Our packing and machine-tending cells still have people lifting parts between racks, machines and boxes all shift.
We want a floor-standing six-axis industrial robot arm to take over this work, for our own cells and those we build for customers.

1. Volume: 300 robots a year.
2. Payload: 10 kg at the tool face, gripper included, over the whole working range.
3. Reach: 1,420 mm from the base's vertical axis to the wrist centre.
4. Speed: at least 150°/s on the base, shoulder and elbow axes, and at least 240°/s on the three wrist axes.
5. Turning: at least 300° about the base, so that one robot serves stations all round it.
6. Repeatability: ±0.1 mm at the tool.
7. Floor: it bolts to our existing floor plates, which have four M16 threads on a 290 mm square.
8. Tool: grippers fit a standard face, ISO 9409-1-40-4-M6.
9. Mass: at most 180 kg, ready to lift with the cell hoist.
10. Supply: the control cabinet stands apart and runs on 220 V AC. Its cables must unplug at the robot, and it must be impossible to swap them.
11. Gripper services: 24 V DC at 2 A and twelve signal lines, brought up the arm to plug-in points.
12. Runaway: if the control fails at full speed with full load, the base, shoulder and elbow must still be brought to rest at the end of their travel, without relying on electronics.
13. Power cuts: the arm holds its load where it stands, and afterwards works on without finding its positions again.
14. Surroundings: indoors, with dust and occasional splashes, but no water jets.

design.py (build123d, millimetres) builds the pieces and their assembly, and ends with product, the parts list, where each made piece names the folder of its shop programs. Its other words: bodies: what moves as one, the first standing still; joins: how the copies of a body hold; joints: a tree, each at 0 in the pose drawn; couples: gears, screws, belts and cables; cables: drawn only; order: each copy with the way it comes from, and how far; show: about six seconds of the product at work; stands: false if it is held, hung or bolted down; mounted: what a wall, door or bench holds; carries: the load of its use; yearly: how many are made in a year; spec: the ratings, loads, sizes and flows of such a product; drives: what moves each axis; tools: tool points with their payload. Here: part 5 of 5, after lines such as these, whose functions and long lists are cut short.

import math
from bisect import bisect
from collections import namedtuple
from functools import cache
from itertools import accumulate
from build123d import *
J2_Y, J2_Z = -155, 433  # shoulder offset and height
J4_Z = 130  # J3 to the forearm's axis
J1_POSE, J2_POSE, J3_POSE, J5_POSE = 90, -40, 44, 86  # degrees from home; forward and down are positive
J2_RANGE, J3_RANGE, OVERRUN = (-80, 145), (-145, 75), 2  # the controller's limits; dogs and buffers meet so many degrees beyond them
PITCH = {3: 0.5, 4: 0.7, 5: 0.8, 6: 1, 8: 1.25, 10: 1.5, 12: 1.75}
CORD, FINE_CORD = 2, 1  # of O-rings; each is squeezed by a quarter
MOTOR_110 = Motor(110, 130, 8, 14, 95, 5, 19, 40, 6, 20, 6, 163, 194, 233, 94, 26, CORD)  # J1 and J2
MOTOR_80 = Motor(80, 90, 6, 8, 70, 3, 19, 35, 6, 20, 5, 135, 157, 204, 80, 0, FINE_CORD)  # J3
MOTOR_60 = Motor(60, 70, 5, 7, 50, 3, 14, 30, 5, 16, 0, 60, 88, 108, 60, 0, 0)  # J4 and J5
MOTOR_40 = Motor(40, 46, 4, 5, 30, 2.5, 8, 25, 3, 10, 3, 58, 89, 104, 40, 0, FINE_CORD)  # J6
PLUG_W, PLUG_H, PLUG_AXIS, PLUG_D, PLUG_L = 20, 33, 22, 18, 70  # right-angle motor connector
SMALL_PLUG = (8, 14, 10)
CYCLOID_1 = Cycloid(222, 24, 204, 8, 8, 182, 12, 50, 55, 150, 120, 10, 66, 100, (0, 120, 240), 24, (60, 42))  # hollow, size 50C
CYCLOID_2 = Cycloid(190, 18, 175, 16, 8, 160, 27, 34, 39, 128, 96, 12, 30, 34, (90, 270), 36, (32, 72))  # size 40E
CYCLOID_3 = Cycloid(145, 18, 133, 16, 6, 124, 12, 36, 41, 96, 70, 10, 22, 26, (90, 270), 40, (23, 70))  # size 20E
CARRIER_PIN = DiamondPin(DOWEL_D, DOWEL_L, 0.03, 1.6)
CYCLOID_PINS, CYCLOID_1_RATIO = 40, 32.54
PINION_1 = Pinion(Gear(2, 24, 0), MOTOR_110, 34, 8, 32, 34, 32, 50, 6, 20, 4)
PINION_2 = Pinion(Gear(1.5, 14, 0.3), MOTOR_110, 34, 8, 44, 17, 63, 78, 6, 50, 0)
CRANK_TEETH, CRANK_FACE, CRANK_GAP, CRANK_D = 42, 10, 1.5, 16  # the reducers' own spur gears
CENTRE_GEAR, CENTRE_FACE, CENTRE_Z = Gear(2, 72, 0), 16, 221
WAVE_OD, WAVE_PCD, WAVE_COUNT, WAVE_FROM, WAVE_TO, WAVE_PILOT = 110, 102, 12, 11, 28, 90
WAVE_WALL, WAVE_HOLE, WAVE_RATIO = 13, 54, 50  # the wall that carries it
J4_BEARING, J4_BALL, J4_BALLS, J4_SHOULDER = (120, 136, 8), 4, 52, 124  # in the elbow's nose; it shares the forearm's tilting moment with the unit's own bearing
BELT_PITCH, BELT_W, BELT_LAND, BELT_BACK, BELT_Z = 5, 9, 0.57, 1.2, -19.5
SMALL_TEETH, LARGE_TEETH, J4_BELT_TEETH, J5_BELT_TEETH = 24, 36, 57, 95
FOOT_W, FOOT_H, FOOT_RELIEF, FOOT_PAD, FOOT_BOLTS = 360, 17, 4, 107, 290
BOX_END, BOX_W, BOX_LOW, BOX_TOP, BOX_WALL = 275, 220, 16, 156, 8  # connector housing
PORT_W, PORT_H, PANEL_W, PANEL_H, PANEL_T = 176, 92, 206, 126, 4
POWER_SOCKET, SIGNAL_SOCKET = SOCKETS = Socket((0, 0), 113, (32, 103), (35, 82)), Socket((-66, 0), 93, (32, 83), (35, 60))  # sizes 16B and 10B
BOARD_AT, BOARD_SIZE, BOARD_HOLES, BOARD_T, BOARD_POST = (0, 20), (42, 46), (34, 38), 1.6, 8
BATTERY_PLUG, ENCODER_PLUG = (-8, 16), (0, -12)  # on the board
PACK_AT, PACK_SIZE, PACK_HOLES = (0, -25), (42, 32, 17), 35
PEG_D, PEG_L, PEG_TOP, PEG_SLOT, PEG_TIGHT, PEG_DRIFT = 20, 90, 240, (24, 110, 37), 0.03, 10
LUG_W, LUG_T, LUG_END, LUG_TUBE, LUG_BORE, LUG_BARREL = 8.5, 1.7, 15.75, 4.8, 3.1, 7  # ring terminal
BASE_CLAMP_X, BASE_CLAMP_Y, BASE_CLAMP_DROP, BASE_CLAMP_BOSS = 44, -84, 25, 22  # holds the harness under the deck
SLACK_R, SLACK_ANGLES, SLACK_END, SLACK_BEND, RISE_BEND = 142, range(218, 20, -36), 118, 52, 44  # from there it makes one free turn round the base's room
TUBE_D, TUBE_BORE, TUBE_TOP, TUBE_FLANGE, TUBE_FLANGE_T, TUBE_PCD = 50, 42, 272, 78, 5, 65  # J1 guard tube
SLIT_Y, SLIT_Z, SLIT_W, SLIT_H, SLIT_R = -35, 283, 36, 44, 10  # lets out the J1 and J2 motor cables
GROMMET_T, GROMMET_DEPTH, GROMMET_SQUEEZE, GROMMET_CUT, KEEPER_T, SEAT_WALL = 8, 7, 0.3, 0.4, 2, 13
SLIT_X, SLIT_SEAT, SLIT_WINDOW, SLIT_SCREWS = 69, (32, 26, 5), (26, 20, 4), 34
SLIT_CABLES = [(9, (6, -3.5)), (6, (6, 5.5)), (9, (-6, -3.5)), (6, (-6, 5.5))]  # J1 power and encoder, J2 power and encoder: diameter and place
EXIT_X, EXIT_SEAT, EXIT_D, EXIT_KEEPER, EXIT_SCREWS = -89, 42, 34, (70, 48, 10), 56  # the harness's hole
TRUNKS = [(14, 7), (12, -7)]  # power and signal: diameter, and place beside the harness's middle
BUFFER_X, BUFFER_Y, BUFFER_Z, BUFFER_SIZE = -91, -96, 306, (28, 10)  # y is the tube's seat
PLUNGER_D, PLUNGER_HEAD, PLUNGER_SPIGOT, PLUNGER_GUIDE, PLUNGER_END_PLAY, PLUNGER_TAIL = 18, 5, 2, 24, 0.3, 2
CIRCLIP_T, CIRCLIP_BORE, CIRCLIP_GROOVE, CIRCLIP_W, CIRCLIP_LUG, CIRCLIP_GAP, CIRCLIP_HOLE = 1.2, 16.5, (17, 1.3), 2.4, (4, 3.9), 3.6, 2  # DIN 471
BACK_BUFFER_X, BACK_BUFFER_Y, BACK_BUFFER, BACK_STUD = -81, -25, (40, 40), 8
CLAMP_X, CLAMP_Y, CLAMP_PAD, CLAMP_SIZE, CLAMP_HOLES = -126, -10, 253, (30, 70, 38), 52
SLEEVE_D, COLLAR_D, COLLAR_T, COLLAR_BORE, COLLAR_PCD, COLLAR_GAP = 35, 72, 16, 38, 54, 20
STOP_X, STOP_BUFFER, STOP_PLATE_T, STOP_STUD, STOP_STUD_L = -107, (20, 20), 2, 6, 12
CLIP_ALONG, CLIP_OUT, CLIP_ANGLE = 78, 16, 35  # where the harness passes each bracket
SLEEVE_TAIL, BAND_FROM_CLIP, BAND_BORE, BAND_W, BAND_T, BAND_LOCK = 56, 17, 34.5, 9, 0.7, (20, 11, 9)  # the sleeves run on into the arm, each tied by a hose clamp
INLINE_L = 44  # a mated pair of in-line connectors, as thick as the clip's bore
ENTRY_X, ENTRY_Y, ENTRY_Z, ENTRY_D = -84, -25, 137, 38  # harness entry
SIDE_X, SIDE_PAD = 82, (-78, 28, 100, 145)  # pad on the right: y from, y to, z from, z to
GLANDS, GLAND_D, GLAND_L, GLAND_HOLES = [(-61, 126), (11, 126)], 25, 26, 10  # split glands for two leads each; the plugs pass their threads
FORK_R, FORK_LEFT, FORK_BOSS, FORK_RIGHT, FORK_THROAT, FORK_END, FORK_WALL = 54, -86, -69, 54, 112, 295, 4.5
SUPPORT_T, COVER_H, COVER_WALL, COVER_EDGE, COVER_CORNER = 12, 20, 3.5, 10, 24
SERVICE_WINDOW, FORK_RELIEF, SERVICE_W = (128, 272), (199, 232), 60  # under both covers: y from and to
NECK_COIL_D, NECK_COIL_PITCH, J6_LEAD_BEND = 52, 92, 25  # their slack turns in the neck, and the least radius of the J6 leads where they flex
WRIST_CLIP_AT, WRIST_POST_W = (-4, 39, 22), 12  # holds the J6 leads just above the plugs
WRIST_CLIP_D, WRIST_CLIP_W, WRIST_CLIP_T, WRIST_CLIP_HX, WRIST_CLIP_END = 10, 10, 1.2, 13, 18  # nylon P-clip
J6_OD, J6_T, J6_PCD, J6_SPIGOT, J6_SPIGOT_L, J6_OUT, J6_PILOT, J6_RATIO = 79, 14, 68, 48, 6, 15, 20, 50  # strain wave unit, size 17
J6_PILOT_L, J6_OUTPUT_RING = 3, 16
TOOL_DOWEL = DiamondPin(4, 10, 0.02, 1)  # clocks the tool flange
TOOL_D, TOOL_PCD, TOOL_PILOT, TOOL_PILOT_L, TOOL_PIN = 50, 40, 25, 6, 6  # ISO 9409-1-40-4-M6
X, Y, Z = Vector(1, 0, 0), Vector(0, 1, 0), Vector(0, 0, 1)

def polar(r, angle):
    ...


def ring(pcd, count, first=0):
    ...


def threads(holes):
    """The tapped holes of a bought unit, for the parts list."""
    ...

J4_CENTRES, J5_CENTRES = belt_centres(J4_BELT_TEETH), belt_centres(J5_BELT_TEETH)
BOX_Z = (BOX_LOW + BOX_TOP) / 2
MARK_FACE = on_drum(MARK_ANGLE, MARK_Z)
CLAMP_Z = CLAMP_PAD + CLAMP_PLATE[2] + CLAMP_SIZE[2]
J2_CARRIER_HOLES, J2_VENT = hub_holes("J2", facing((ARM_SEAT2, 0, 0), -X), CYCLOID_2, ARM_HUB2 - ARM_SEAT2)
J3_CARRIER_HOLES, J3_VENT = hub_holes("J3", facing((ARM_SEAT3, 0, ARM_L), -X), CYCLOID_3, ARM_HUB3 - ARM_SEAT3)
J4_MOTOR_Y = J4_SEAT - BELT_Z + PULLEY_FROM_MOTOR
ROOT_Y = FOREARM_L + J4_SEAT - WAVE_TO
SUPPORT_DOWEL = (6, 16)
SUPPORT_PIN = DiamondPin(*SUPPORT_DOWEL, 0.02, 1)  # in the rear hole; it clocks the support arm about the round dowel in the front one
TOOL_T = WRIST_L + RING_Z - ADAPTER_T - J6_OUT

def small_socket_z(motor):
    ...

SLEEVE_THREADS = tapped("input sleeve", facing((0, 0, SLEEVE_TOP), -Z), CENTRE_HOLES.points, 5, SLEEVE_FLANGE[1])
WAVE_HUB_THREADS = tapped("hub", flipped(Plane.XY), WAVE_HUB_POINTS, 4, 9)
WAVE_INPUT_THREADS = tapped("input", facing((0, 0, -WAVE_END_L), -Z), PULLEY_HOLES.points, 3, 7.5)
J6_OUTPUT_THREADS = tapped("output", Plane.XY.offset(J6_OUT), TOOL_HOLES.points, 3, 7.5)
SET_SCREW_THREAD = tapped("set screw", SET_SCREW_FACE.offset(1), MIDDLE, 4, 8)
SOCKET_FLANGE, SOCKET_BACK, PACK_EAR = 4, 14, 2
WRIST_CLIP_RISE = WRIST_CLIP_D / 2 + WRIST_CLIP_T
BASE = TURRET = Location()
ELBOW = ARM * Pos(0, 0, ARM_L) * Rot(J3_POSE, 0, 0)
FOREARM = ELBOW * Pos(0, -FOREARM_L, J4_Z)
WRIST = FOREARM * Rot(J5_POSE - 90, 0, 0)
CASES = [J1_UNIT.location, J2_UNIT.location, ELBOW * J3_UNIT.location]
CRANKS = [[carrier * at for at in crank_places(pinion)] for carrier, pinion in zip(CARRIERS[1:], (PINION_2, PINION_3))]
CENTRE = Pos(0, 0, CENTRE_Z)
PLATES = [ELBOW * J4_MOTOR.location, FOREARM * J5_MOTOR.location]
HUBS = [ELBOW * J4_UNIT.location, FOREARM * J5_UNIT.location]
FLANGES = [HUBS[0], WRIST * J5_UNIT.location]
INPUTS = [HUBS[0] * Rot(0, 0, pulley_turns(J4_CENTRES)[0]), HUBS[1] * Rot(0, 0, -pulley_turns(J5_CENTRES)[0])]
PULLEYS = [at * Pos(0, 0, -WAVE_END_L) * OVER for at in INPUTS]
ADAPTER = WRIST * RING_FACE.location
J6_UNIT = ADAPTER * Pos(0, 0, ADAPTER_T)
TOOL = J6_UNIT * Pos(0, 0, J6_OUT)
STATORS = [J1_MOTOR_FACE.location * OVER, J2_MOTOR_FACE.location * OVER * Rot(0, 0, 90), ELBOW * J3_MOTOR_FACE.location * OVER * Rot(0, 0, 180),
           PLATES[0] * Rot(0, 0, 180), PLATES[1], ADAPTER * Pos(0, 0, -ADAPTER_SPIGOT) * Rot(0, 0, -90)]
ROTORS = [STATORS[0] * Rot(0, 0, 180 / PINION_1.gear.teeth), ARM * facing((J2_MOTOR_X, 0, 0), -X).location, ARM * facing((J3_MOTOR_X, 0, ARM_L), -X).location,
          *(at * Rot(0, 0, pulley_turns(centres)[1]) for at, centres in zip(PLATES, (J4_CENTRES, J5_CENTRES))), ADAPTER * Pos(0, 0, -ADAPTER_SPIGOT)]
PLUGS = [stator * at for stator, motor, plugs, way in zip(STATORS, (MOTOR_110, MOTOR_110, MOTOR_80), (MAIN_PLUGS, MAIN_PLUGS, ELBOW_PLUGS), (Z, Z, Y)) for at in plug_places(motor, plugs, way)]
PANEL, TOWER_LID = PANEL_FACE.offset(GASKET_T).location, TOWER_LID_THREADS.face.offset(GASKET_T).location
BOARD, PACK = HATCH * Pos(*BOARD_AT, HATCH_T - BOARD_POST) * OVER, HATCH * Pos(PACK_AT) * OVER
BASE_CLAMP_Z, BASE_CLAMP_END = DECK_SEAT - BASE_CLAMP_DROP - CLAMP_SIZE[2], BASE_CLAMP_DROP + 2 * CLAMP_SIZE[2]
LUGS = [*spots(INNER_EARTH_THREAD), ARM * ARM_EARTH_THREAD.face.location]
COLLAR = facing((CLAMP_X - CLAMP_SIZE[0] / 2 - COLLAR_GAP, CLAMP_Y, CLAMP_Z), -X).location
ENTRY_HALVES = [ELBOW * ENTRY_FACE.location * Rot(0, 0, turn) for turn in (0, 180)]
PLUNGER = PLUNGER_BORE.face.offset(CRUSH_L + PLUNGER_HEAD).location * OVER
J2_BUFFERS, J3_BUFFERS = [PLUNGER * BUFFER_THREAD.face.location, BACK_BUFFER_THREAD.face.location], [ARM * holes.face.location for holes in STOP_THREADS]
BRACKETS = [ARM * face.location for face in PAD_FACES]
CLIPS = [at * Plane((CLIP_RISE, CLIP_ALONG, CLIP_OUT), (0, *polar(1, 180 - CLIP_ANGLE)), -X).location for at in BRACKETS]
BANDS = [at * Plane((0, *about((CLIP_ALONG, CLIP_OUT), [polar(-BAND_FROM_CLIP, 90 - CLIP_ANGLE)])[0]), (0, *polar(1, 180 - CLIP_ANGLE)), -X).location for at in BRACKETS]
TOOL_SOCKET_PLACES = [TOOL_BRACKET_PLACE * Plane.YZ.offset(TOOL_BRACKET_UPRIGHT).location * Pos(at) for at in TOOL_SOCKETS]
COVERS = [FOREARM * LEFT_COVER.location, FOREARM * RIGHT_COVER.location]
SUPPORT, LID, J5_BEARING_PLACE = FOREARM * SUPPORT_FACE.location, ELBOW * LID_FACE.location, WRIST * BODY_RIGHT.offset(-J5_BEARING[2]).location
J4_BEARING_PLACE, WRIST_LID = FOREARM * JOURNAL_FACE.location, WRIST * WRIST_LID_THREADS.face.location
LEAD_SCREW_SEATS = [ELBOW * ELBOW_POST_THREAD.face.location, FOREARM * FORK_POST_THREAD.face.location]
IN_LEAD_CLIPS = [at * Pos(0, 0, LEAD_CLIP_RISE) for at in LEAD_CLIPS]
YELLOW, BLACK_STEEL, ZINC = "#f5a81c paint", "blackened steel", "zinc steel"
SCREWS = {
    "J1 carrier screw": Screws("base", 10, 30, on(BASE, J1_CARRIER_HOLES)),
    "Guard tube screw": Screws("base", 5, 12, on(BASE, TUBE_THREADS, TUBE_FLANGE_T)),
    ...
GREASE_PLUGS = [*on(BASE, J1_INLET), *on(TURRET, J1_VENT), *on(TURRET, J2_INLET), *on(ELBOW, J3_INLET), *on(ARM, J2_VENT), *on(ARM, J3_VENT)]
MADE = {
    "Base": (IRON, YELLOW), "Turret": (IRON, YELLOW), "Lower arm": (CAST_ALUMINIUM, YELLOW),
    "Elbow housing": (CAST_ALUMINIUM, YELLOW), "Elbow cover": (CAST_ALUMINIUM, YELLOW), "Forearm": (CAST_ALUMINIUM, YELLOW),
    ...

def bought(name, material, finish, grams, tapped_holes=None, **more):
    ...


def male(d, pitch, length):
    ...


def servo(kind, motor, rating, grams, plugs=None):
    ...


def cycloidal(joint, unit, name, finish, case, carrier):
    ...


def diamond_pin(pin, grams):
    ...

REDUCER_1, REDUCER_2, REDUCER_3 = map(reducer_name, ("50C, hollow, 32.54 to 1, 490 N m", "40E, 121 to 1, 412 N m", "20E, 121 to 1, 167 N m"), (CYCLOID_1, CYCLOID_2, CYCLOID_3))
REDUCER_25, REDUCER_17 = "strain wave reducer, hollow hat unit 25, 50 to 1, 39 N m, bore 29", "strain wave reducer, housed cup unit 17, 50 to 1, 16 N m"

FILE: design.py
THIN_BEARING, P_CLIP = "thin section bearing 60 x 78 x 10, radial, 11.4 kN, clearance C3", "P-clip 35 mm, band 15 wide, rubber-lined steel, M6"
NOSE_BEARING = "thin section bearing {} x {} x {}, radial, sealed, 10 kN static, clearance C3".format(*J4_BEARING)
STUD_BUFFER, REAR_BUFFER = (f"stop buffer {d} x {length}, solid polyurethane rubber of 90 Shore A on a steel foot with stud M{stud} x {STOP_STUD_L}"
                            for (d, length), stud in ((STOP_BUFFER, STOP_STUD), (BACK_BUFFER, BACK_STUD)))
FRONT_BUFFER = "stop buffer {} x {}, polyurethane rubber of 90 Shore A on a steel foot, counterbored for M6".format(*BUFFER_SIZE)
METAL_PLUG, PLASTIC_PLUG = ("zinc", "nickel", 70), ("PA6", "black plastic", 2)
BOUGHT = {
    **servo("Main", MOTOR_110, "1.5 kW, 4.77 N m", 7400, METAL_PLUG), **servo("Elbow", MOTOR_80, "1 kW, 3.18 N m", 4100, METAL_PLUG),
    **servo("Wrist", MOTOR_60, "200 W, 0.64 N m", 1300), **servo("Flange", MOTOR_40, "100 W, 0.32 N m", 600, PLASTIC_PLUG),
    **cycloidal("J1", CYCLOID_1, REDUCER_1, "dark grey steel", 4600, 9150), **cycloidal("J2", CYCLOID_2, REDUCER_2, YELLOW, 3900, 4800),
    **cycloidal("J3", CYCLOID_3, REDUCER_3, YELLOW, 2100, 2300),
    "J1 reducer input": bought(REDUCER_1, "alloy steel", "steel", 850, threads(SLEEVE_THREADS)),
    "J2 reducer crank": bought(REDUCER_2, "alloy steel", "steel", 300), "J3 reducer crank": bought(REDUCER_3, "alloy steel", "steel", 150),
    "Wrist reducer hub": bought(REDUCER_25, "alloy steel", "dark grey steel", 950, threads(WAVE_HUB_THREADS)),
    "Wrist reducer flange": bought(REDUCER_25, "bearing steel", YELLOW, 850),
    "Wrist reducer input": bought(REDUCER_25, "alloy steel", "steel", 240, threads(WAVE_INPUT_THREADS)),
    "J6 reducer case": bought(REDUCER_17, "alloy steel", BLACK_STEEL, 390),
    "J6 reducer output": bought(REDUCER_17, "bearing steel", BLACK_STEEL, 230, threads(J6_OUTPUT_THREADS)),
    "J6 wave generator": bought(REDUCER_17, "alloy steel", "steel", 60),
    "Motor pulley": bought("timing pulley HTD 5M, 24 teeth, 9 mm belt, bore 14, keyway", "aluminium 6061", "aluminium", 38, threads(SET_SCREW_THREAD)),
    **{f"{joint} belt": bought(f"timing belt round-tooth 5 mm, 9 wide, endless, {teeth * BELT_PITCH} long, {teeth} teeth", "rubber", "black rubber", 0.153 * teeth, flexible=True)
       for joint, teeth in (("J4", J4_BELT_TEETH), ("J5", J5_BELT_TEETH))},
    "Centre bearing outer ring": bought(THIN_BEARING, "bearing steel", "ground steel", 48.6), "Centre bearing inner ring": bought(THIN_BEARING, "bearing steel", "ground steel", 42.7),
    "Centre bearing balls": bought(THIN_BEARING, "steel balls in a brass cage", "brass", 11.9),
    "J4 bearing outer ring": bought(NOSE_BEARING, "bearing steel", "ground steel", 68), "J4 bearing inner ring": bought(NOSE_BEARING, "bearing steel", "ground steel", 62),
    "J4 bearing balls": bought(NOSE_BEARING, "steel balls in a brass cage", "brass", 22),
    "J5 bearing outer ring": {"bought": "BEARING 6805"}, "J5 bearing inner ring": {"bought": "BEARING 6805"},
    "J1 shaft seal": bought("rotary shaft seal 50 x 72 x 8, type A, nbr", "rubber", "black rubber", 37.1),
    **{f"J{k} case O-ring": {"bought": f"ORING {unit.body - 1.5 * CORD:g}x{CORD}"} for k, unit in enumerate((CYCLOID_1, CYCLOID_2, CYCLOID_3), 1)},
    **{f"J{k} carrier O-ring": {"bought": f"ORING {unit.seal}x{CORD}"} for k, unit in enumerate((CYCLOID_1, CYCLOID_2, CYCLOID_3), 1)},
    **{f"{kind} motor O-ring": {"bought": f"ORING {motor.spigot}x{motor.cord}"} for kind, motor in (("Main", MOTOR_110), ("Elbow", MOTOR_80), ("Flange", MOTOR_40))},
    "Guard tube O-ring": {"bought": f"ORING {TUBE_D}x{CORD}"}, "J6 case O-ring": {"bought": f"ORING {J6_SPIGOT}x{FINE_CORD}"}, "J6 output O-ring": {"bought": f"ORING {J6_OUTPUT_RING}x{FINE_CORD}"},
    "Carrier dowel": diamond_pin(CARRIER_PIN, 5), "Tool flange dowel": diamond_pin(TOOL_DOWEL, 0.8), "Support arm diamond pin": diamond_pin(SUPPORT_PIN, 2.8),
    "Support arm dowel": {"bought": "ISO2338 {}x{}".format(*SUPPORT_DOWEL)},
    "Stop peg": {"bought": f"ISO2338 {PEG_D}x{PEG_L}", "finish": YELLOW},
    "J2 buffer": bought(FRONT_BUFFER, "rubber", "black rubber", 2.4), "J2 buffer foot": bought(FRONT_BUFFER, "steel", BLACK_STEEL, 25.5),
    "Plunger circlip": bought("shaft circlip DIN 471 {} x {}, groove {} x {}".format(PLUNGER_D, CIRCLIP_T, *CIRCLIP_GROOVE), "spring steel", "blackened spring steel", 1.1, flexible=True),
    "J2 rear buffer": bought(REAR_BUFFER, "rubber", "black rubber", 57), "J2 rear buffer stud": bought(REAR_BUFFER, "steel", BLACK_STEEL, 24, male(BACK_STUD, PITCH[BACK_STUD], STOP_STUD_L)),
    "J3 buffer": bought(STUD_BUFFER, "rubber", "black rubber", 6.7), "J3 buffer stud": bought(STUD_BUFFER, "steel", BLACK_STEEL, 7.2, male(STOP_STUD, PITCH[STOP_STUD], STOP_STUD_L)),
    "Grease plug": bought("taper screw plug DIN906 M10x1, steel, hexagon socket 5", "steel", YELLOW, 3.9, male(10, 1, 8)),
    "Power socket": bought("heavy-duty connector size 16B, bulkhead housing with gasket, two levers and pin insert, 72 poles and PE, 250 V, 10 A", "aluminium", "grey paint", 240),
    "Signal socket": bought("heavy-duty connector size 10B, bulkhead housing with gasket, two levers and pin insert, 42 poles and PE, 250 V, 10 A", "aluminium", "grey paint", 190),

    "Standoff": {"bought": f"STANDOFF M3x{BOARD_POST}"},
    "Battery pack": bought("encoder battery 3.6 V 2.4 Ah, two ER14250 cells in a case with fuse, lead and plug", "ABS", "black plastic", 30),
    "Motor lead connector": bought("in-line circular connector 15 mm, plug and socket, push-pull latch, key A, 12 poles, 250 V, 5 A", "PA6", "black plastic", 14),
    "Encoder lead connector": bought("in-line circular connector 15 mm, plug and socket, push-pull latch, key B, shielded, 12 poles, 30 V, 2 A", "PA6", "grey plastic", 14),
    "Lead clip": bought("nylon P-clip 15 mm, 12 wide, M5, black", "pa6", "black plastic", 1.6, flexible=True),
    "Wrist clip": bought("nylon P-clip 10 mm, 10 wide, M4, black", "pa6", "black plastic", 0.9, flexible=True),
    "Hose clamp": bought("worm-drive hose clamp 25 to 40 mm, DIN 3017, band 9 wide", "stainless steel", "stainless steel", 17),
    "Cable gland": bought("split cable gland M25 x 1.5, nylon, with slit insert for two cables of 4.5 to 6.5 mm", "PA6", "black plastic", 16, male(GLAND_D, 1.5, 9)),
    "Tool socket": bought("M12 panel socket, A-coded, 8 poles, rear mount, 30 V, 2 A", "brass, nickel plated", "nickel", 21, [{"male": True, "d": 16, "pitch": 1.5, "from": [0, 0, 0], "to": [0, 0, 7]}]),
    "Tool socket nut": bought("panel nut M16 x 1.5, 19 across flats, brass", "brass, nickel plated", "nickel", 2.8, [{"male": False, "d": 16, "pitch": 1.5, "from": [0, 0, 0], "to": [0, 0, 3]}]),
    "P-clip band": bought(P_CLIP, ZINC, ZINC, 18.4), "P-clip liner": bought(P_CLIP, "rubber", "black rubber", 4.7, flexible=True),
    "Clip nut": {"bought": "ISO4035 M6"},
    "Collar spacer": bought("aluminium round spacer M5 x 20, plain, outside 10", "aluminium", "black paint", 3),
    "Clamp spacer": bought("aluminium round spacer M6 x 25, plain, outside 12", "aluminium", "plain aluminium", 5.5),
    "Earth lug": bought("bare ring terminal 4 mm2, M5", "copper, tinned", "tin", 1.5),
    "Earth spring washer": bought("spring lock washer M6, DIN 127 B, 6.1 x 11.8 x 1.6", ZINC, ZINC, 0.8), "Lug spring washer": bought("spring lock washer M5, DIN 127 B, 5.1 x 9.2 x 1.2", ZINC, ZINC, 0.4),
    "J2 carrier washer": {"bought": "ISO7089 M12"}, "J3 carrier washer": {"bought": "ISO7089 M10"},
    "Earth washer": {"bought": "ISO7089 M6"}, "Clamp washer": {"bought": "ISO7089 M6", "finish": BLACK_STEEL}, "J4 plate washer": {"bought": "ISO7089 M5"}, "J5 plate washer": {"bought": "ISO7089 M5"},
    **{name: {"bought": f"{kind.standard} M{kind.d}x{kind.length}", "finish": kind.finish} for name, kind in SCREWS.items()},
}


def some(name, *numbers):
    return [f"{name}-{k}" for k in numbers]


def every(name, count=None):
    return some(name, *range(1, 1 + (count or len(SCREWS[name].places))))


def one(*names, copy=1):
    return [f"{name}-{copy}" for name in names]


KINDS = [("Main", 1), ("Main", 2), ("Elbow", 1), ("Wrist", 1), ("Wrist", 2), ("Flange", 1)]  # the motor of each axis


def motor_parts(axis, *parts):
    kind, copy = KINDS[axis - 1]
    return [f"{kind} motor {part}-{copy}" for part in parts]


def housing(axis):
    kind, copy = KINDS[axis - 1]
    return motor_parts(axis, "stator", "brake", "encoder") + some(f"{kind} motor connector", 2 * copy - 1, 2 * copy) * (kind != "Wrist")


SUPPORT_LOCATORS = one("Support arm dowel", "Support arm diamond pin")
INLINE = ("Motor lead connector", "Encoder lead connector")
CLIPPED = [(f"Lead clip-{clip}", f"{name}-1") for clip, name in enumerate(INLINE, 1)]
BODIES = {
    "base": [],
    "turret": [*one("Turret", "J1 reducer case", "J2 reducer case", "J1 case O-ring", "J2 case O-ring", "Centre bearing outer ring", "J1 shaft seal", "Pointer",
                    "Clamp plate", "Sleeve collar", "Tower lid", "Lid gasket", "Slit grommet", "Slit keeper", "Harness grommet", "Harness keeper", "J2 buffer", "J2 rear buffer", "J2 rear buffer stud",
                    "J2 buffer foot", "Buffer plunger", "Crush tube", "Plunger circlip"),
               *housing(1), *housing(2), *every("Main motor O-ring", 2), *every("Clamp half", 2), *every("Clamp washer", 2), *every("Collar spacer", 2), *some("Grease plug", 2, 3)],
    "lower arm": [*one("Lower arm", "J2 reducer carrier", "J3 reducer carrier", "J2 carrier O-ring", "J3 carrier O-ring"), *some("Carrier dowel", 2, 3),
                  *every("J2 carrier washer", len(J2_CARRIER_HOLES.points)), *every("J3 carrier washer", len(J3_CARRIER_HOLES.points)), *some("Grease plug", 5, 6), *one("Earth lug", "Lug spring washer", copy=2),
                  *(copy for name in ("J3 buffer", "J3 buffer stud", "Harness bracket", "P-clip band", "P-clip liner", "Clip nut", "Hose clamp") for copy in every(name, 2))],
    "elbow": [*one("Elbow housing", "Elbow cover", "J3 reducer case", "J3 case O-ring", "Elbow motor O-ring", "Wrist reducer hub", "Motor plate", "J4 belt", "J4 bearing outer ring", "Tool bracket", *INLINE),
              *housing(3), *housing(4), *every("Entry clamp half", 2), "Grease plug-4", *every("Cable gland", 2), *every("Tool socket", 2), *every("Tool socket nut", 2),
              *every("J4 plate washer", 4), *some("Lead clip", 1, 2)],
    "forearm": [*one("Forearm", "Support arm", "Trunnion", "Trunnion liner", "J4 guard tube", "Wrist reducer flange", "J5 belt", "J4 bearing inner ring", "J4 bearing balls", "J5 bearing inner ring"), *one("Wrist reducer hub", "Motor plate", copy=2),
                *housing(5), *every("Wrist cover", 2), *SUPPORT_LOCATORS, *every("J5 plate washer", 4), "Lead clip-3"],
    "wrist": [*one("Wrist body", "Motor flange", "J6 reducer case", "J5 bearing outer ring", "Flange motor O-ring", "J6 case O-ring", "Wrist clip", "Wrist gasket", "Wrist lid"), "Wrist reducer flange-2", *housing(6)],
    "flange": one("Tool flange", "Tool flange dowel", "J6 reducer output", "J6 output O-ring"),
    "J1 input": one("J1 reducer input", "Centre gear", "Centre bearing inner ring", "Centre bearing balls"),
    **{f"J{axis} crank {k}": some(f"J{axis} reducer crank", k) for axis in (2, 3) for k in (1, 2)},
    **{f"J{3 + k} input": one("Wrist reducer input", "Driven pulley", copy=k) for k in (1, 2)},
    **{f"J{axis} rotor": [*motor_parts(axis, "rotor", "key"), driver]
       for axis, driver in enumerate(("J1 pinion-1", "J2 input gear-1", "J3 input gear-1", "Motor pulley-1", "Motor pulley-2", "J6 wave generator-1"), 1)},
}
for screw_name, screw_kind in SCREWS.items():
    BODIES[screw_kind.body] += every(screw_name)


# ---------------------------------------------------------------- joints

def point(frame, *at):
    return [round(v, 3) for v in (frame * Pos(*at)).position] if at else [round(v, 3) for v in frame.position]


def heading(frame, way=Z):
    return [round(v, 6) for v in (frame * Pos(way)).position - frame.position]


def hinge(name, on_body, moves, frame, way=Z, travel=None):
    return {"name": name, "type": "hinge", "on": on_body, "moves": moves, "at": point(frame), "axis": heading(frame, way), **({"range": travel} if travel else {})}


def from_pose(low, high, pose=0):
    return [low - pose, high - pose]


CYCLOID_RATIO = CYCLOID_PINS * CRANK_TEETH / PINION_2.gear.teeth + 1
# The ranges are the controller's. A few degrees beyond them J1 meets its peg, and J2 and J3 their buffers, both ways.
JOINTS = [
    hinge("J1", "base", "turret", CASES[0], -Z, from_pose(-170, 170, J1_POSE)),
    hinge("J2", "turret", "lower arm", CASES[1], -Z, from_pose(*J2_RANGE, J2_POSE)),
    hinge("J3", "lower arm", "elbow", CASES[2], -Z, from_pose(*J3_RANGE, J3_POSE)),
    hinge("J4", "elbow", "forearm", HUBS[0] * Pos(0, 0, WAVE_FROM), Z, from_pose(-190, 190)),
    hinge("J5", "forearm", "wrist", HUBS[1] * Pos(0, 0, WAVE_FROM), Z, from_pose(-130, 130, J5_POSE)),
    hinge("J6", "wrist", "flange", J6_UNIT, Z, from_pose(-360, 360)),
    hinge("J1 input", "turret", "J1 input", CENTRE),
    *(hinge(f"J{axis} crank {k}", "lower arm", f"J{axis} crank {k}", CRANKS[axis - 2][k - 1], -Z) for axis in (2, 3) for k in (1, 2)),
    hinge("J4 input", "elbow", "J4 input", INPUTS[0]), hinge("J5 input", "forearm", "J5 input", INPUTS[1]),
    *(hinge(f"J{axis} rotor", body, f"J{axis} rotor", ROTORS[axis - 1], way)
      for axis, (body, way) in enumerate((("turret", -Z), ("turret", -Z), ("elbow", -Z), ("elbow", Z), ("forearm", -Z), ("wrist", Z)), 1)),
]
COUPLES = [
    {"follows": "J1 input", "drive": "J1", "ratio": -CYCLOID_1_RATIO, "between": one("J1 reducer input", "J1 reducer carrier"), "unit": True},
    {"follows": "J1 rotor", "drive": "J1 input", "ratio": -CENTRE_GEAR.teeth / PINION_1.gear.teeth, "between": one("J1 pinion", "Centre gear")},
    *({"follows": f"J{axis} crank {k}", "drive": f"J{axis}", "ratio": way * CYCLOID_PINS, "between": [f"J{axis} reducer crank-{k}", f"J{axis} reducer {output}-1"], "unit": True}
      for axis, way, output in ((2, -1, "carrier"), (3, 1, "case")) for k in (1, 2)),
    *({"follows": f"J{axis} rotor", "drive": f"J{axis} crank 1", "ratio": -CYCLOID_RATIO / CYCLOID_PINS, "between": one(f"J{axis} input gear", f"J{axis} reducer crank")} for axis in (2, 3)),
    *({"follows": f"J{3 + k} input", "drive": f"J{3 + k}", "ratio": -WAVE_RATIO, "between": one("Wrist reducer input", "Wrist reducer flange", copy=k), "unit": True} for k in (1, 2)),
    *({"follows": f"J{3 + k} rotor", "drive": f"J{3 + k} input", "between": one("Motor pulley", "Driven pulley", copy=k), "belt": f"J{3 + k} belt-1"} for k in (1, 2)),
    {"follows": "J6 rotor", "drive": "J6", "ratio": -J6_RATIO, "between": one("J6 wave generator", "J6 reducer output"), "unit": True},
]
# N m rated and peak at the joint, no more than motor x ratio x efficiency or the reducer's own rating; degrees a second, at 3,200 to 4,900 rpm of the motors.
# The controller takes 0.5 s to full speed with the arm out. With J1, J2 and J3 starting together and the load 100 out, that tilts J4 with 330 N m;
# the bearing in the elbow's nose, 65 before the unit's own, takes 30 to 40 percent, and leaves the unit 235 at most of its 258.
RATINGS = [(372, 980, 199), (412, 1029, 174), (167, 412, 199), (33, 98, 392), (33, 98, 272), (11, 33, 480)]


# ---------------------------------------------------------------- order of assembly

def put(copies, frame=BASE, way=Z, travel=400):
    return {"put": [copies] if isinstance(copies, str) else copies, "from": heading(frame, way), "travel": travel}


def drive_in(name, travel=400):
    return put(every(name), SCREWS[name].places[0], Z, travel)


def group(name, first, *steps):
    return {"group": name, "steps": [{"put": first}, *steps]}


def motor_group(axis, *steps):
    return group(f"J{axis} motor", housing(axis) + motor_parts(axis, "rotor"), put(motor_parts(axis, "key"), ROTORS[axis - 1], X), *steps)


def geared_motor(axis, gear):
    """Gear on the shaft, O-ring in its step, and the motor into the reducer's teeth."""
    kind, copy = KINDS[axis - 1]
    return [motor_group(axis, put(f"{gear}-1", ROTORS[axis - 1]), drive_in(f"{gear} screw")),
            put(f"{kind} motor O-ring-{copy}", STATORS[axis - 1], -Z), put(f"@J{axis} motor", STATORS[axis - 1], -Z), drive_in(f"J{axis} motor screw")]


def belt_stage(axis):
    """J4's belt goes in on its motor's pulley and slides onto the driven one, which has no flanges; J5's is slipped over both."""
    k, screw = axis - 3, SCREWS[f"J{axis} plate screw"].places[0]
    belt = {"put": [f"J{axis} belt-1"], "in_place": "wound"}
    return [put(f"Driven pulley-{k}", PULLEYS[k - 1]), drive_in(f"J{axis} pulley screw"),
            motor_group(axis, put(f"Motor pulley-{k}", ROTORS[axis - 1]), drive_in(f"J{axis} set screw"), put(f"Motor plate-{k}", PLATES[k - 1]), drive_in(f"J{axis} motor screw"), *[belt] * (axis == 4)),
            put(f"@J{axis} motor", screw), *[belt] * (axis == 5), put(every(f"J{axis} plate washer", 4), screw), drive_in(f"J{axis} plate screw")]


def clipped(k):
    """A connector goes into its clip, and both onto the screw's seat."""
    clip, connector = CLIPPED[k]
    return [group(f"clipped {connector}", [connector], {"put": [clip], "in_place": "opened"}), put(f"@clipped {connector}", LEAD_SCREW_SEATS[0])]


def reducer(axis, inner, *steps):
    """The unit with its O-ring, into its housing."""
    return [group(f"J{axis} reducer", [*one(f"J{axis} reducer case", f"J{axis} reducer carrier"), *inner], {"put": [f"J{axis} case O-ring-1"], "in_place": "opened"}, *steps),
            put(f"@J{axis} reducer", CASES[axis - 1]), drive_in(f"J{axis} case screw")]


def wave_unit(k):
    return put(one("Wrist reducer hub", "Wrist reducer flange", "Wrist reducer input", copy=k), FLANGES[k - 1], -Z)


ORDER = [
    group("wrist", ["Wrist body-1"],
          put(one("J5 bearing outer ring", "J5 bearing inner ring"), J5_BEARING_PLACE),
          motor_group(6, put("Flange motor O-ring-1", ADAPTER), put("Motor flange-1", ADAPTER), drive_in("J6 motor screw")), put("@J6 motor", ADAPTER), drive_in("Motor flange screw"), put("J6 case O-ring-1", J6_UNIT),
          put(one("J6 reducer case", "J6 reducer output", "J6 wave generator"), J6_UNIT), drive_in("Wave generator screw"), drive_in("J6 case screw"),
          put("J6 output O-ring-1", TOOL), put("Tool flange dowel-1", TOOL), put("Tool flange-1", TOOL), drive_in("Tool flange screw"), wave_unit(2), drive_in("J5 flange screw"),
          put("Wrist clip-1", WRIST_LID), drive_in("Wrist clip screw"), put("Wrist gasket-1", WRIST_LID), put("Wrist lid-1", WRIST_LID), drive_in("Wrist lid screw")),
    group("forearm", ["Forearm-1"],
          put("J4 guard tube-1", FOREARM, Y), put(one("J4 bearing outer ring", "J4 bearing inner ring", "J4 bearing balls"), J4_BEARING_PLACE), wave_unit(1), drive_in("J4 flange screw"),
          put("@wrist", FOREARM, X), drive_in("J5 hub screw"), *belt_stage(5),
          put(SUPPORT_LOCATORS, SUPPORT), put("Support arm-1", SUPPORT), drive_in("Support arm screw"),
          group("trunnion", ["Trunnion-1"], put("Trunnion liner-1", SUPPORT)), put("@trunnion", SUPPORT), drive_in("Trunnion screw"),
          put("Lead clip-3", SUPPORT), drive_in("Forearm clip screw"),
          put("Wrist cover-1", COVERS[0]), drive_in("Left cover screw"), put("Wrist cover-2", COVERS[1]), drive_in("Right cover screw")),
    group("elbow", ["Elbow housing-1"],
          *reducer(3, every("J3 reducer crank", 2)), *geared_motor(3, "J3 input gear"), put("Grease plug-4", GREASE_PLUGS[3]),
          put("@forearm", HUBS[0]), drive_in("J4 hub screw"), *belt_stage(4),
          *clipped(0), *clipped(1), drive_in("Elbow clip screw"), put(every("Cable gland", 2), ELBOW, X),
          group("entry clamp", ["Entry clamp half-1"], put("Entry clamp half-2", ENTRY_HALVES[1], Y), *(put(f"Entry clamp screw-{k}", half, Y) for k, half in enumerate(ENTRY_HALVES, 1))),
          put("@entry clamp", ENTRY_HALVES[0]), drive_in("Elbow collar screw"),
          put("Tool bracket-1", ELBOW, X), drive_in("Tool bracket screw"), put(every("Tool socket", 2), TOOL_SOCKET_PLACES[0], -Z, 12), put(every("Tool socket nut", 2), TOOL_SOCKET_PLACES[0], Z, 80),
          put("Elbow cover-1", LID), drive_in("Elbow cover screw")),
    group("turret", ["Turret-1"],
          put("J1 shaft seal-1", way=-Z),
          *reducer(1, ["J1 reducer input-1"], group("centre gear", ["Centre gear-1"], put(one("Centre bearing outer ring", "Centre bearing inner ring", "Centre bearing balls"))),
                   put("@centre gear"), drive_in("Centre gear screw")),
          *geared_motor(1, "J1 pinion"), put("Grease plug-2", GREASE_PLUGS[1]),
          *reducer(2, every("J2 reducer crank", 2)), put("Grease plug-3", GREASE_PLUGS[2]), *geared_motor(2, "J2 input gear"),
          group("plunger", ["Buffer plunger-1"], put(one("J2 buffer", "J2 buffer foot"), J2_BUFFERS[0]), drive_in("J2 buffer screw")),
          put("Crush tube-1", J2_BUFFERS[0]), put("@plunger", J2_BUFFERS[0]), put("Plunger circlip-1", PLUNGER, Z, 12),
          put(one("J2 rear buffer", "J2 rear buffer stud")), put("Pointer-1"), drive_in("Pointer screw"),
          *(step for name, way in (("Slit", X), ("Harness", -X)) for step in (put(f"{name} grommet-1", way=way), put(f"{name} keeper-1", way=way), drive_in(f"{name} keeper screw"))),
          put("Lid gasket-1"), put("Tower lid-1"), drive_in("Tower lid screw"),
          put("Clamp plate-1"), drive_in("Clamp plate screw"), put("Clamp half-1"), put("Clamp half-2"), put(every("Clamp washer", 2)), drive_in("Clamp screw"),
          put(every("Collar spacer", 2), COLLAR), put("Sleeve collar-1", COLLAR), drive_in("Turret collar screw")),
    group("lower arm", ["Lower arm-1"], put(some("Carrier dowel", 2, 3), way=X), put(one("J2 carrier O-ring", "J3 carrier O-ring"), way=X),
          *(put(one("J3 buffer", "J3 buffer stud", copy=k), at, Z, 40) for k, at in enumerate(J3_BUFFERS, 1)), put(some("Grease plug", 5, 6), way=-X)),
    group("connector plate", ["Connector plate-1"], put(one("Power socket", "Signal socket"), PANEL), drive_in("Socket screw")),
    group("battery hatch", ["Battery hatch-1"],
          put(every("Standoff", 4), PANEL), put("Battery board-1", BOARD), drive_in("Board screw"), put("Battery pack-1", PACK), drive_in("Battery screw")),
    group("stop block", ["Stop block-1"], put("Stop peg-1")), group("guard tube", ["J1 guard tube-1"], put("J1 tube liner-1")),
    {"put": ["Base-1"]}, put("Carrier dowel-1"), put("J1 carrier O-ring-1"), put("@stop block"), drive_in("Stop block screw"), put("Zero mark-1", MARK_FACE.location), drive_in("Zero mark screw"),
    put("Earth washer-1", way=-X), put("Earth spring washer-1", way=-X), drive_in("Earth screw"), drive_in("Rating plate screw"), put("Grease plug-1", GREASE_PLUGS[0]),
    put("@turret"), drive_in("J1 carrier screw"), put("Guard tube O-ring-1", way=-Z), put("@guard tube", way=-Z), drive_in("Guard tube screw"),
    put("Earth lug-1", way=-Z), put("Lug spring washer-1", way=-Z), drive_in("Base lug screw"),
    put(every("Clamp spacer", 2), way=-Z), put("Clamp half-3", way=-Z), put("Clamp half-4", way=-Z), put(some("Clamp washer", 3, 4), way=-Z), drive_in("Base clamp screw"),
    put("Plate gasket-1", PANEL), put("@connector plate", PANEL), drive_in("Connector plate screw"),
    put("Hatch gasket-1", PANEL), put("@battery hatch", PANEL), drive_in("Battery hatch screw"), put("Bottom cover-1", way=-Z), drive_in("Bottom cover screw"),
    put("@lower arm", way=-X), put(every("J2 carrier washer", len(J2_CARRIER_HOLES.points)), way=-X), drive_in("J2 carrier screw"), put("Earth lug-2", way=-X), put("Lug spring washer-2", way=-X), drive_in("Arm lug screw"),
    put("@elbow", way=X), put(every("J3 carrier washer", len(J3_CARRIER_HOLES.points)), way=-X), drive_in("J3 carrier screw"),
    put(every("Harness bracket", 2), way=-X), drive_in("Harness bracket screw"),
    *(step for k, clip in enumerate(CLIPS, 1) for step in (put(one("P-clip band", "P-clip liner", copy=k), way=-X), put(f"Clip nut-{k}", clip, X), put(f"Clip screw-{k}", clip, -Z))),
    *(put(f"Hose clamp-{k}", band) for k, band in enumerate(BANDS, 1)),
]


# ---------------------------------------------------------------- harness

def stations(body, frame, *points, bend=0):
    return [(body, (frame * Pos(at)).position, *[bend] * bool(bend)) for at in points]


def bent(d, corners_):
    """Points and headings of a cable that takes each corner at that corner's own radius, or else at 3.2 diameters."""
    legs = [(b[1] - a[1]).normalized() for a, b in zip(corners_, corners_[1:])]
    run = [(*corners_[0], legs[0])]
    for (body, at, *bend), before, after in zip(corners_[1:], legs, legs[1:]):
        short = max([3.2 * d, *bend]) * math.tan(math.radians(before.get_angle(after)) / 2)
        run += [(body, at - before * short, before), (body, at + after * short, after)] if short > 0.5 else [(body, at, before)]
    return run + [(*corners_[-1], legs[-1])]


def abreast(points, shift):
    """The inner corners of a level run that keeps "shift" to the right of the one through these points."""
    sides = [(Vector(b) - Vector(a)).normalized().cross(Z) for a, b in zip(points, points[1:])]
    return [Vector(at) + (a + b) * (shift / (1 + a.dot(b))) for at, a, b in zip(points[1:], sides, sides[1:])]


def flowing(points, first, last):
    """Points and headings of a loop that hangs through these points."""
    ways = [first, *((b[1] - a[1]).normalized() for a, b in zip(points, points[2:])), last]
    return [(*p, way) for p, way in zip(points, ways)]


def beside(run, shift):
    return [(body, at + Y * shift, way) for body, at, way in run]


def cable(d, finish, run):
    return {"d": d, "finish": finish, "through": [[body, [round(v, 2) for v in at], [round(v, 4) for v in way]] for body, at, way in run]}


def in_clip(k, beyond):
    """The harness at a P-clip, "beyond" it toward the arm."""
    inward = Vector(0, *polar(-1, 90 - CLIP_ANGLE))
    return "lower arm", (BRACKETS[k] * Pos(Vector(0, CLIP_ALONG, CLIP_OUT) + inward * beyond)).position, Vector(heading(BRACKETS[k], inward)) * (-1) ** k


LOWER_LOOP = [(-226, -18, 294), (-262, -38, 312), (-278, -64, 354)], [(-270, -92, 402)]
UPPER_LOOP = [(-296, 196, 862), (-330, 200, 894)], [(-338, 203, 932), (-312, 205, 962), (-255, 205, 983), (-188, 205, 1006), (-140, 205, 1029)]
FAN_OUT = 20  # the trunks part into leads so far inside the elbow
LOWER_SLEEVE = [*(("turret", Vector(x, CLAMP_Y, CLAMP_Z), -X) for x in (CLAMP_X + CLAMP_SIZE[0] / 2 + 6, COLLAR.position.X - COLLAR_T)),
                *flowing(stations("turret", TURRET, (-180, CLAMP_Y, CLAMP_Z), *LOWER_LOOP[0]) + stations("lower arm", BASE, *LOWER_LOOP[1]) + [in_clip(0, -20)[:2]], X, X)[1:-1], *(in_clip(0, beyond) for beyond in (-12, BAND_FROM_CLIP, SLEEVE_TAIL))]
UPPER_SLEEVE = [*(in_clip(1, beyond) for beyond in (SLEEVE_TAIL, BAND_FROM_CLIP, -12)),
                *flowing([in_clip(1, -20)[:2], *stations("lower arm", BASE, *UPPER_LOOP[0]), *stations("elbow", BASE, *UPPER_LOOP[1]), ("elbow", ENTRY_HALVES[0].position + X * -25)], X, X)[1:-1],
                *(("elbow", (ENTRY_HALVES[0] * Pos(0, 0, z)).position, X) for z in (COLLAR_T + 2, -FAN_OUT))]


def socket_back(socket, u, v):
    return (PANEL * Pos(SOCKETS[socket].at) * Pos(u, v, PANEL_T - SOCKET_BACK)).position


def from_socket(socket, x, y, lift=0):
    """From a socket's back through the base's clamp, and once round the room to under the guard tube. x and y: the cable's place in the bundle; lift: it starts over the others."""
    turn = [(BOX_END, BASE_CLAMP_Y), (BASE_CLAMP_X + 70 - 2 * lift, BASE_CLAMP_Y), *(polar(SLACK_R, angle) for angle in SLACK_ANGLES), (SLACK_END, 0), (0, 0)]
    level, start = Pos(0, 0, BASE_CLAMP_Z + x), socket_back(socket, y, BASE_CLAMP_Z - BOX_Z + x + lift)
    return stations("base", BASE, start, start - X * 40) + stations("base", level, *abreast(turn, y), bend=SLACK_BEND - y) + stations("base", level, (x, y, 0), bend=RISE_BEND - x)


def from_lug(body, k, *points):
    return stations(body, LUGS[k], (LUG_END, 0, LUG_TUBE / 2), *points)


def trunk(socket, x, y):
    d, side = TRUNKS[socket]
    to_clamp = bent(d, from_socket(socket, x, y) + stations("turret", TURRET, (x, y, CLAMP_Z + 12), (EXIT_X + SEAT_WALL, CLAMP_Y + side, CLAMP_Z), LOWER_SLEEVE[0][1] + Y * side))
    in_arm = bent(d, [(body, at + Y * side) for body, at in (in_clip(0, SLEEVE_TAIL)[:2], in_clip(0, 82)[:2], in_clip(1, 82)[:2], in_clip(1, SLEEVE_TAIL)[:2])])
    return cable(d, SIGNAL, to_clamp[:-1] + beside(LOWER_SLEEVE, side) + in_arm[1:-1] + beside(UPPER_SLEEVE, side))


def main_motor(k, x, y, bow, out, *outside):
    """From the base, over the top of a free bow under the tower's lid, down, and through the grommet to the motor's plug."""
    d, slit = SLIT_CABLES[k]
    at_slit = [(u, SLIT_Y + slit[0], SLIT_Z + slit[1]) for u in (SLIT_X - SEAT_WALL - 4, out)]
    return bent(d, from_socket(k % 2, x, y, 24 * (k % 2)) + stations("turret", TURRET, (x, y, bow[2]), bow, (*bow[:2], SLIT_Z + slit[1]), *at_slit, *outside, point(PLUGS[k], PLUG_L, 0, PLUG_AXIS)))


def from_trunk(y, z, straight, *points):
    return stations("elbow", ELBOW, *((ENTRY_X + FAN_OUT + x, ENTRY_Y + y, ENTRY_Z + z) for x in (0, straight)), *points)


def through_gland(y, z, gland, way, out, *points):
    """Over the J4 axis, and out by the gland's upper or lower hole."""
    at = GLANDS[gland][0], GLANDS[gland][1] + way * GLAND_HOLES / 2
    return from_trunk(y, z, 12, (14, at[0] + 3 * way, J4_Z + 20 + 3 * way), (SIDE_X - 24, *at), (out, *at), *points)


def small_socket(body, axis, motor, k, beside_middle=0, out=0):
    return stations(body, STATORS[axis - 1], (motor.frame / 2 + SMALL_PLUG[0] + out, beside_middle, small_socket_z(motor)[k]))


def in_lead_clip(k):
    """The middle of a lead clip, in its link's frame."""
    return ((ELBOW if k < 2 else FOREARM).inverse() * IN_LEAD_CLIPS[k]).position


def to_elbow_connector(k, y, z, side):
    at = in_lead_clip(k) + Y * side * PAIR
    return from_trunk(y, z, 17, (-INLINE_L / 2 - 19, at.Y, at.Z), at - X * INLINE_L / 2)


def through_j4(k, side):
    """From the elbow's connector through the guard tube, and in two slack turns along the neck to the forearm's clip."""
    at, clip, x, z = in_lead_clip(k) - Y * side * PAIR, in_lead_clip(2), side * PAIR, (2 * k - 1) * PAIR
    turns = [(1.5 * x + u, ROOT_Y - 45 - n * NECK_COIL_PITCH / 4, 1.5 * z + v) for n, (u, v) in enumerate(2 * ring(NECK_COIL_D, 4))]
    return (stations("elbow", ELBOW, at + X * INLINE_L / 2, (INLINE_L / 2 + 19, at.Y, at.Z), (INLINE_L / 2 + 19, at.Y, J4_Z - 14 + z), (x, at.Y - 26, J4_Z + z), (x, -70, J4_Z + z))
            + stations("forearm", FOREARM, (x, ROOT_Y - 25, z), *turns, clip + (x, 18, z), clip + (x, -16, z)))

def j6_lead(k):
    """From the forearm's clip in one free turn in the support arm's window, through the trunnion, and over the motor's end to the wrist's clip and the plug."""
    way, r, (front, rear) = 2 * k - 1, J6_LEAD_BEND, SERVICE_WINDOW
    under_cover, wall, clip = FORK_RIGHT + SUPPORT_T + 12, MOTOR_40.frame / 2 + 4, Vector(WRIST_CLIP_AT) + (-PAIR * way, WRIST_CLIP_RISE, 0)
    turn = [(FORK_RIGHT + x, y, up * (r + 1.5)) for x, y, up in ((-6, J5_CENTRES + 40, 1), (-6, front + 6, 1), (2, front + 6, -1), (12, rear - 6, -1), (21, rear - 6, 1))]
    top = clip.Z + WRIST_CLIP_W / 2 + r + 1
    return (through_j4(k, 1) + stations("forearm", FOREARM * Pos(-3 * way, 0, 0), *turn, bend=r)
            + stations("forearm", FOREARM, (under_cover, 60, 3.6 * way), (under_cover, 0, 3.6 * way), bend=r)
            + stations("wrist", WRIST, (wall, -3.6 * way, 0), (wall, -3.6 * way - 3, top), (clip.X, clip.Y, top), bend=r)
            + small_socket("wrist", 6, MOTOR_40, k, clip.X, clip.Y - MOTOR_40.frame / 2 - SMALL_PLUG[0]) + small_socket("wrist", 6, MOTOR_40, k, clip.X / 2))


PAIR = 2.6  # two leads side by side lie so far from their middle
POWER, SIGNAL, EARTH, SLEEVE = "#3a2a22 rubber", "black rubber", "#7fae2b rubber", "#b9b5b4 fabric"
HATCH_LEAD = 100  # slack, so that the battery hatch comes out plugged in
# The cabinet stands apart and is left out. It feeds two sockets of different sizes on the base:
#   power, 72 poles: six servo drivers, 220 V AC three-phase out: J1 and J2 7.5 A (22 A peak, 1.5 mm2), J3 5.5 A (17 A, 1 mm2), J4 and J5 1.6 A (5 A, 0.5 mm2),
#           J6 1.1 A (3.5 A, 0.5 mm2), each with PE; the 24 V DC, 4 A brake rail, one switched pair a brake, in that motor's power cable.
#           Contacts of 10 A: three a phase for J1 and J2 (18), two for J3 (6), one for J4 to J6 (9), brakes 12, motors' PE 6: 51 in all.
#           Fuses and the residual-current breaker are in the cabinet;
#   signal, 42 poles: 5 V DC, 1.2 A and one RS-485 pair to each of the six absolute encoders (24); 24 V DC, 2 A and twelve lines to the two tool sockets (14).
# The 3.6 V battery holds the encoders' turn counts through the battery board. The pendant's and cabinet's stop buttons open the drivers' torque-off
# inputs and the brake rail. J1 and J2 have their own cables; J3 to J6 and the tool lines run unbroken in two trunks into the elbow, and part there.
# The leads of J5 and J6 unplug behind the elbow's cover, which frees the J4 belt and the forearm; those of J6 unplug from their motor under the wrist's lid.
# Earth: base and lower arm have a wire and a screw of their own; turret, elbow, forearm and wrist have their motors' PE, through the bare flange seats.
# The two trunks are ordered for flexing at a radius of 55, and for twisting in bends of 45.
# All moving cables are PUR robot torsion cable for 360 degrees a metre each way, laid without twist at home. Free lengths: J1 960 or more for 170 degrees,
# J4 570 for 190, J5 720 for 130; where they pass an axis they touch only acetal.
# Each length that twists or bends is held at both ends. In each clamp and clip the bundle is wrapped in foam tape to 3 over the bore,
# which squeezes it; the tape isn't drawn
CABLES = [
    cable(SLEEVE_D, SLEEVE, LOWER_SLEEVE), cable(SLEEVE_D, SLEEVE, UPPER_SLEEVE),
    trunk(0, -4, 7), trunk(1, -5, -6.5),
    cable(9, POWER, main_motor(0, 8, 9, (-24, -40, 354), 116, (116, 30, 284), (77, 80, 290))),
    cable(6, SIGNAL, main_motor(1, 14, 2, (26, -35, 344), 100, (102, 66, 310), (69, 103, 340))),
    cable(9, POWER, main_motor(2, 7, -9, (-26, -58, 342), 108, (92, J2_Y - 16, 356))),
    cable(6, SIGNAL, main_motor(3, 7.5, 0, (26, -46, 330), 92, (108, J2_Y + 7, 364))),
    cable(6.5, SIGNAL, bent(6.5, through_gland(-3, 9, 0, 1, 140, (118, -62, 80)) + stations("elbow", PLUGS[4], (PLUG_L, 0, PLUG_AXIS)))),
    cable(5, SIGNAL, bent(5, through_gland(-9.5, 6, 0, -1, 126, (106, -42, 58), (162, -20, 60), (176, -28, 100), (187, -62, 100)) + stations("elbow", PLUGS[5], (PLUG_L, 0, PLUG_AXIS)))),
    cable(5, SIGNAL, bent(5, through_gland(3.5, 10, 1, 1, 148, (148, 24, 97)) + stations("elbow", TOOL_SOCKET_PLACES[0], (0, 0, -57), (0, 0, -12)))),
    cable(5, SIGNAL, bent(5, through_gland(9, 6, 1, -1, 136) + stations("elbow", TOOL_SOCKET_PLACES[1], (0, 0, -36), (0, 0, -12)))),
    *(cable(5, SIGNAL, bent(5, from_trunk(y, 0, 8, (0, J4_MOTOR_Y - small_socket_z(MOTOR_60)[k], ENTRY_Z - 2 - 5 * k)) + small_socket("elbow", 4, MOTOR_60, k))) for k, y in ((0, 4), (1, 10))),
    *(cable(5, SIGNAL, bent(5, to_elbow_connector(k, 12 * k - 6 + 3 * side, -7, side))) for k in (0, 1) for side in (-1, 1)),
    *(cable(5, SIGNAL, bent(5, through_j4(k, -1) + small_socket("forearm", 5, MOTOR_60, k, out=8) + small_socket("forearm", 5, MOTOR_60, k))) for k in (0, 1)),
    *(cable(5, SIGNAL, bent(5, j6_lead(k))) for k in (0, 1)),
    *(cable(1.5, colour, bent(3, stations("base", PACK, (x, 0, PACK_SIZE[2]), (x, 0, 32)) + stations("base", BOARD, (BATTERY_PLUG[0] + x, BATTERY_PLUG[1], 27), (BATTERY_PLUG[0] + x, BATTERY_PLUG[1], BOARD_T))))
      for x, colour in ((0, "red rubber"), (2, "black rubber"))),
    cable(4, SIGNAL, bent(4, stations("base", BOARD, (*ENCODER_PLUG, BOARD_T), (*ENCODER_PLUG, HATCH_LEAD)) + stations("base", BASE, socket_back(1, 10, 24) - X * (HATCH_LEAD - 10), socket_back(1, 10, 24)))),
    cable(4, EARTH, bent(4, from_lug("base", 0, (70, 0, LUG_TUBE / 2)) + stations("base", BASE, socket_back(0, -10, 22) - X * 50, socket_back(0, -10, 22)))),
    cable(4, EARTH, bent(4, from_lug("lower arm", 1, (30, 0, LUG_TUBE / 2), (34, -16, 40)) + [("lower arm", in_clip(0, 60)[1] + Y * 14)])),
]

product = {
    "name": "Six-axis industrial robot, 10 kg",
    "yearly": 300,
    "pieces": {**{name: {"folder": name.lower().replace(" ", "_"), "material": material, "finish": finish} for name, (material, finish) in MADE.items()}, **BOUGHT},
    "bodies": BODIES,
    "joins": [*([a, b, "press"] for a, b in (
        one("Stop peg", "Stop block"), one("Carrier dowel", "Base"), ("Carrier dowel-2", "Lower arm-1"), ("Carrier dowel-3", "Lower arm-1"), one("J1 shaft seal", "Turret"),
        one("Centre bearing inner ring", "Centre gear"), one("J4 guard tube", "Forearm"), one("J5 bearing outer ring", "Wrist body"), one("Slit grommet", "Turret"),
        one("Harness grommet", "Turret"), one("J1 tube liner", "J1 guard tube"), one("Trunnion liner", "Trunnion"), one("J4 bearing inner ring", "Forearm"),
        one("Tool flange dowel", "J6 reducer output"), *((dowel, "Forearm-1") for dowel in SUPPORT_LOCATORS), *((post, "Battery hatch-1") for post in every("Standoff", 4)))),
              [*one("J4 bearing outer ring", "Elbow housing"), "glue"], [*one("Plunger circlip", "Buffer plunger"), "clamp"], *([clip, connector, "clamp"] for clip, connector in CLIPPED)],
    "joints": JOINTS,
    "couples": COUPLES,
    "drives": [{"joint": f"J{axis}", "by": motor_parts(axis, "stator", "rotor"), "rated": rated, "peak": peak, "speed": speed, "brake": True} for axis, (rated, peak, speed) in enumerate(RATINGS, 1)],
    "tools": [{"on": "Tool flange-1", "at": point(TOOL, 0, 0, TOOL_T), "payload_kg": 10}],
    "carries": [{"on": ["Tool flange-1"], "newtons": 100}],
    "cables": CABLES,
    "order": ORDER,
    "show": [{"move": {"J2": 75, "J3": -45, "J5": -30}, "seconds": 1.2}, {"move": {"J2": 25, "J3": -25, "J5": 0}, "seconds": 0.8},
             {"move": {"J1": -95, "J4": 90, "J5": -50, "J6": 190}, "seconds": 1.3}, {"move": {"J2": 85, "J3": -40, "J4": 0, "J5": -45, "J6": -180}, "seconds": 1.4},
             {"move": {f"J{axis}": 0 for axis in range(1, 7)}, "seconds": 1.5}],
    "stands": False,
    "mounted": ["Base-1"],
    "spec": {"grams": 160000,
             "mates": [["Tool flange-1", f"PCD {TOOL_PCD}"], ["Base-1", f"holes {FOOT_BOLTS}"]]},
}
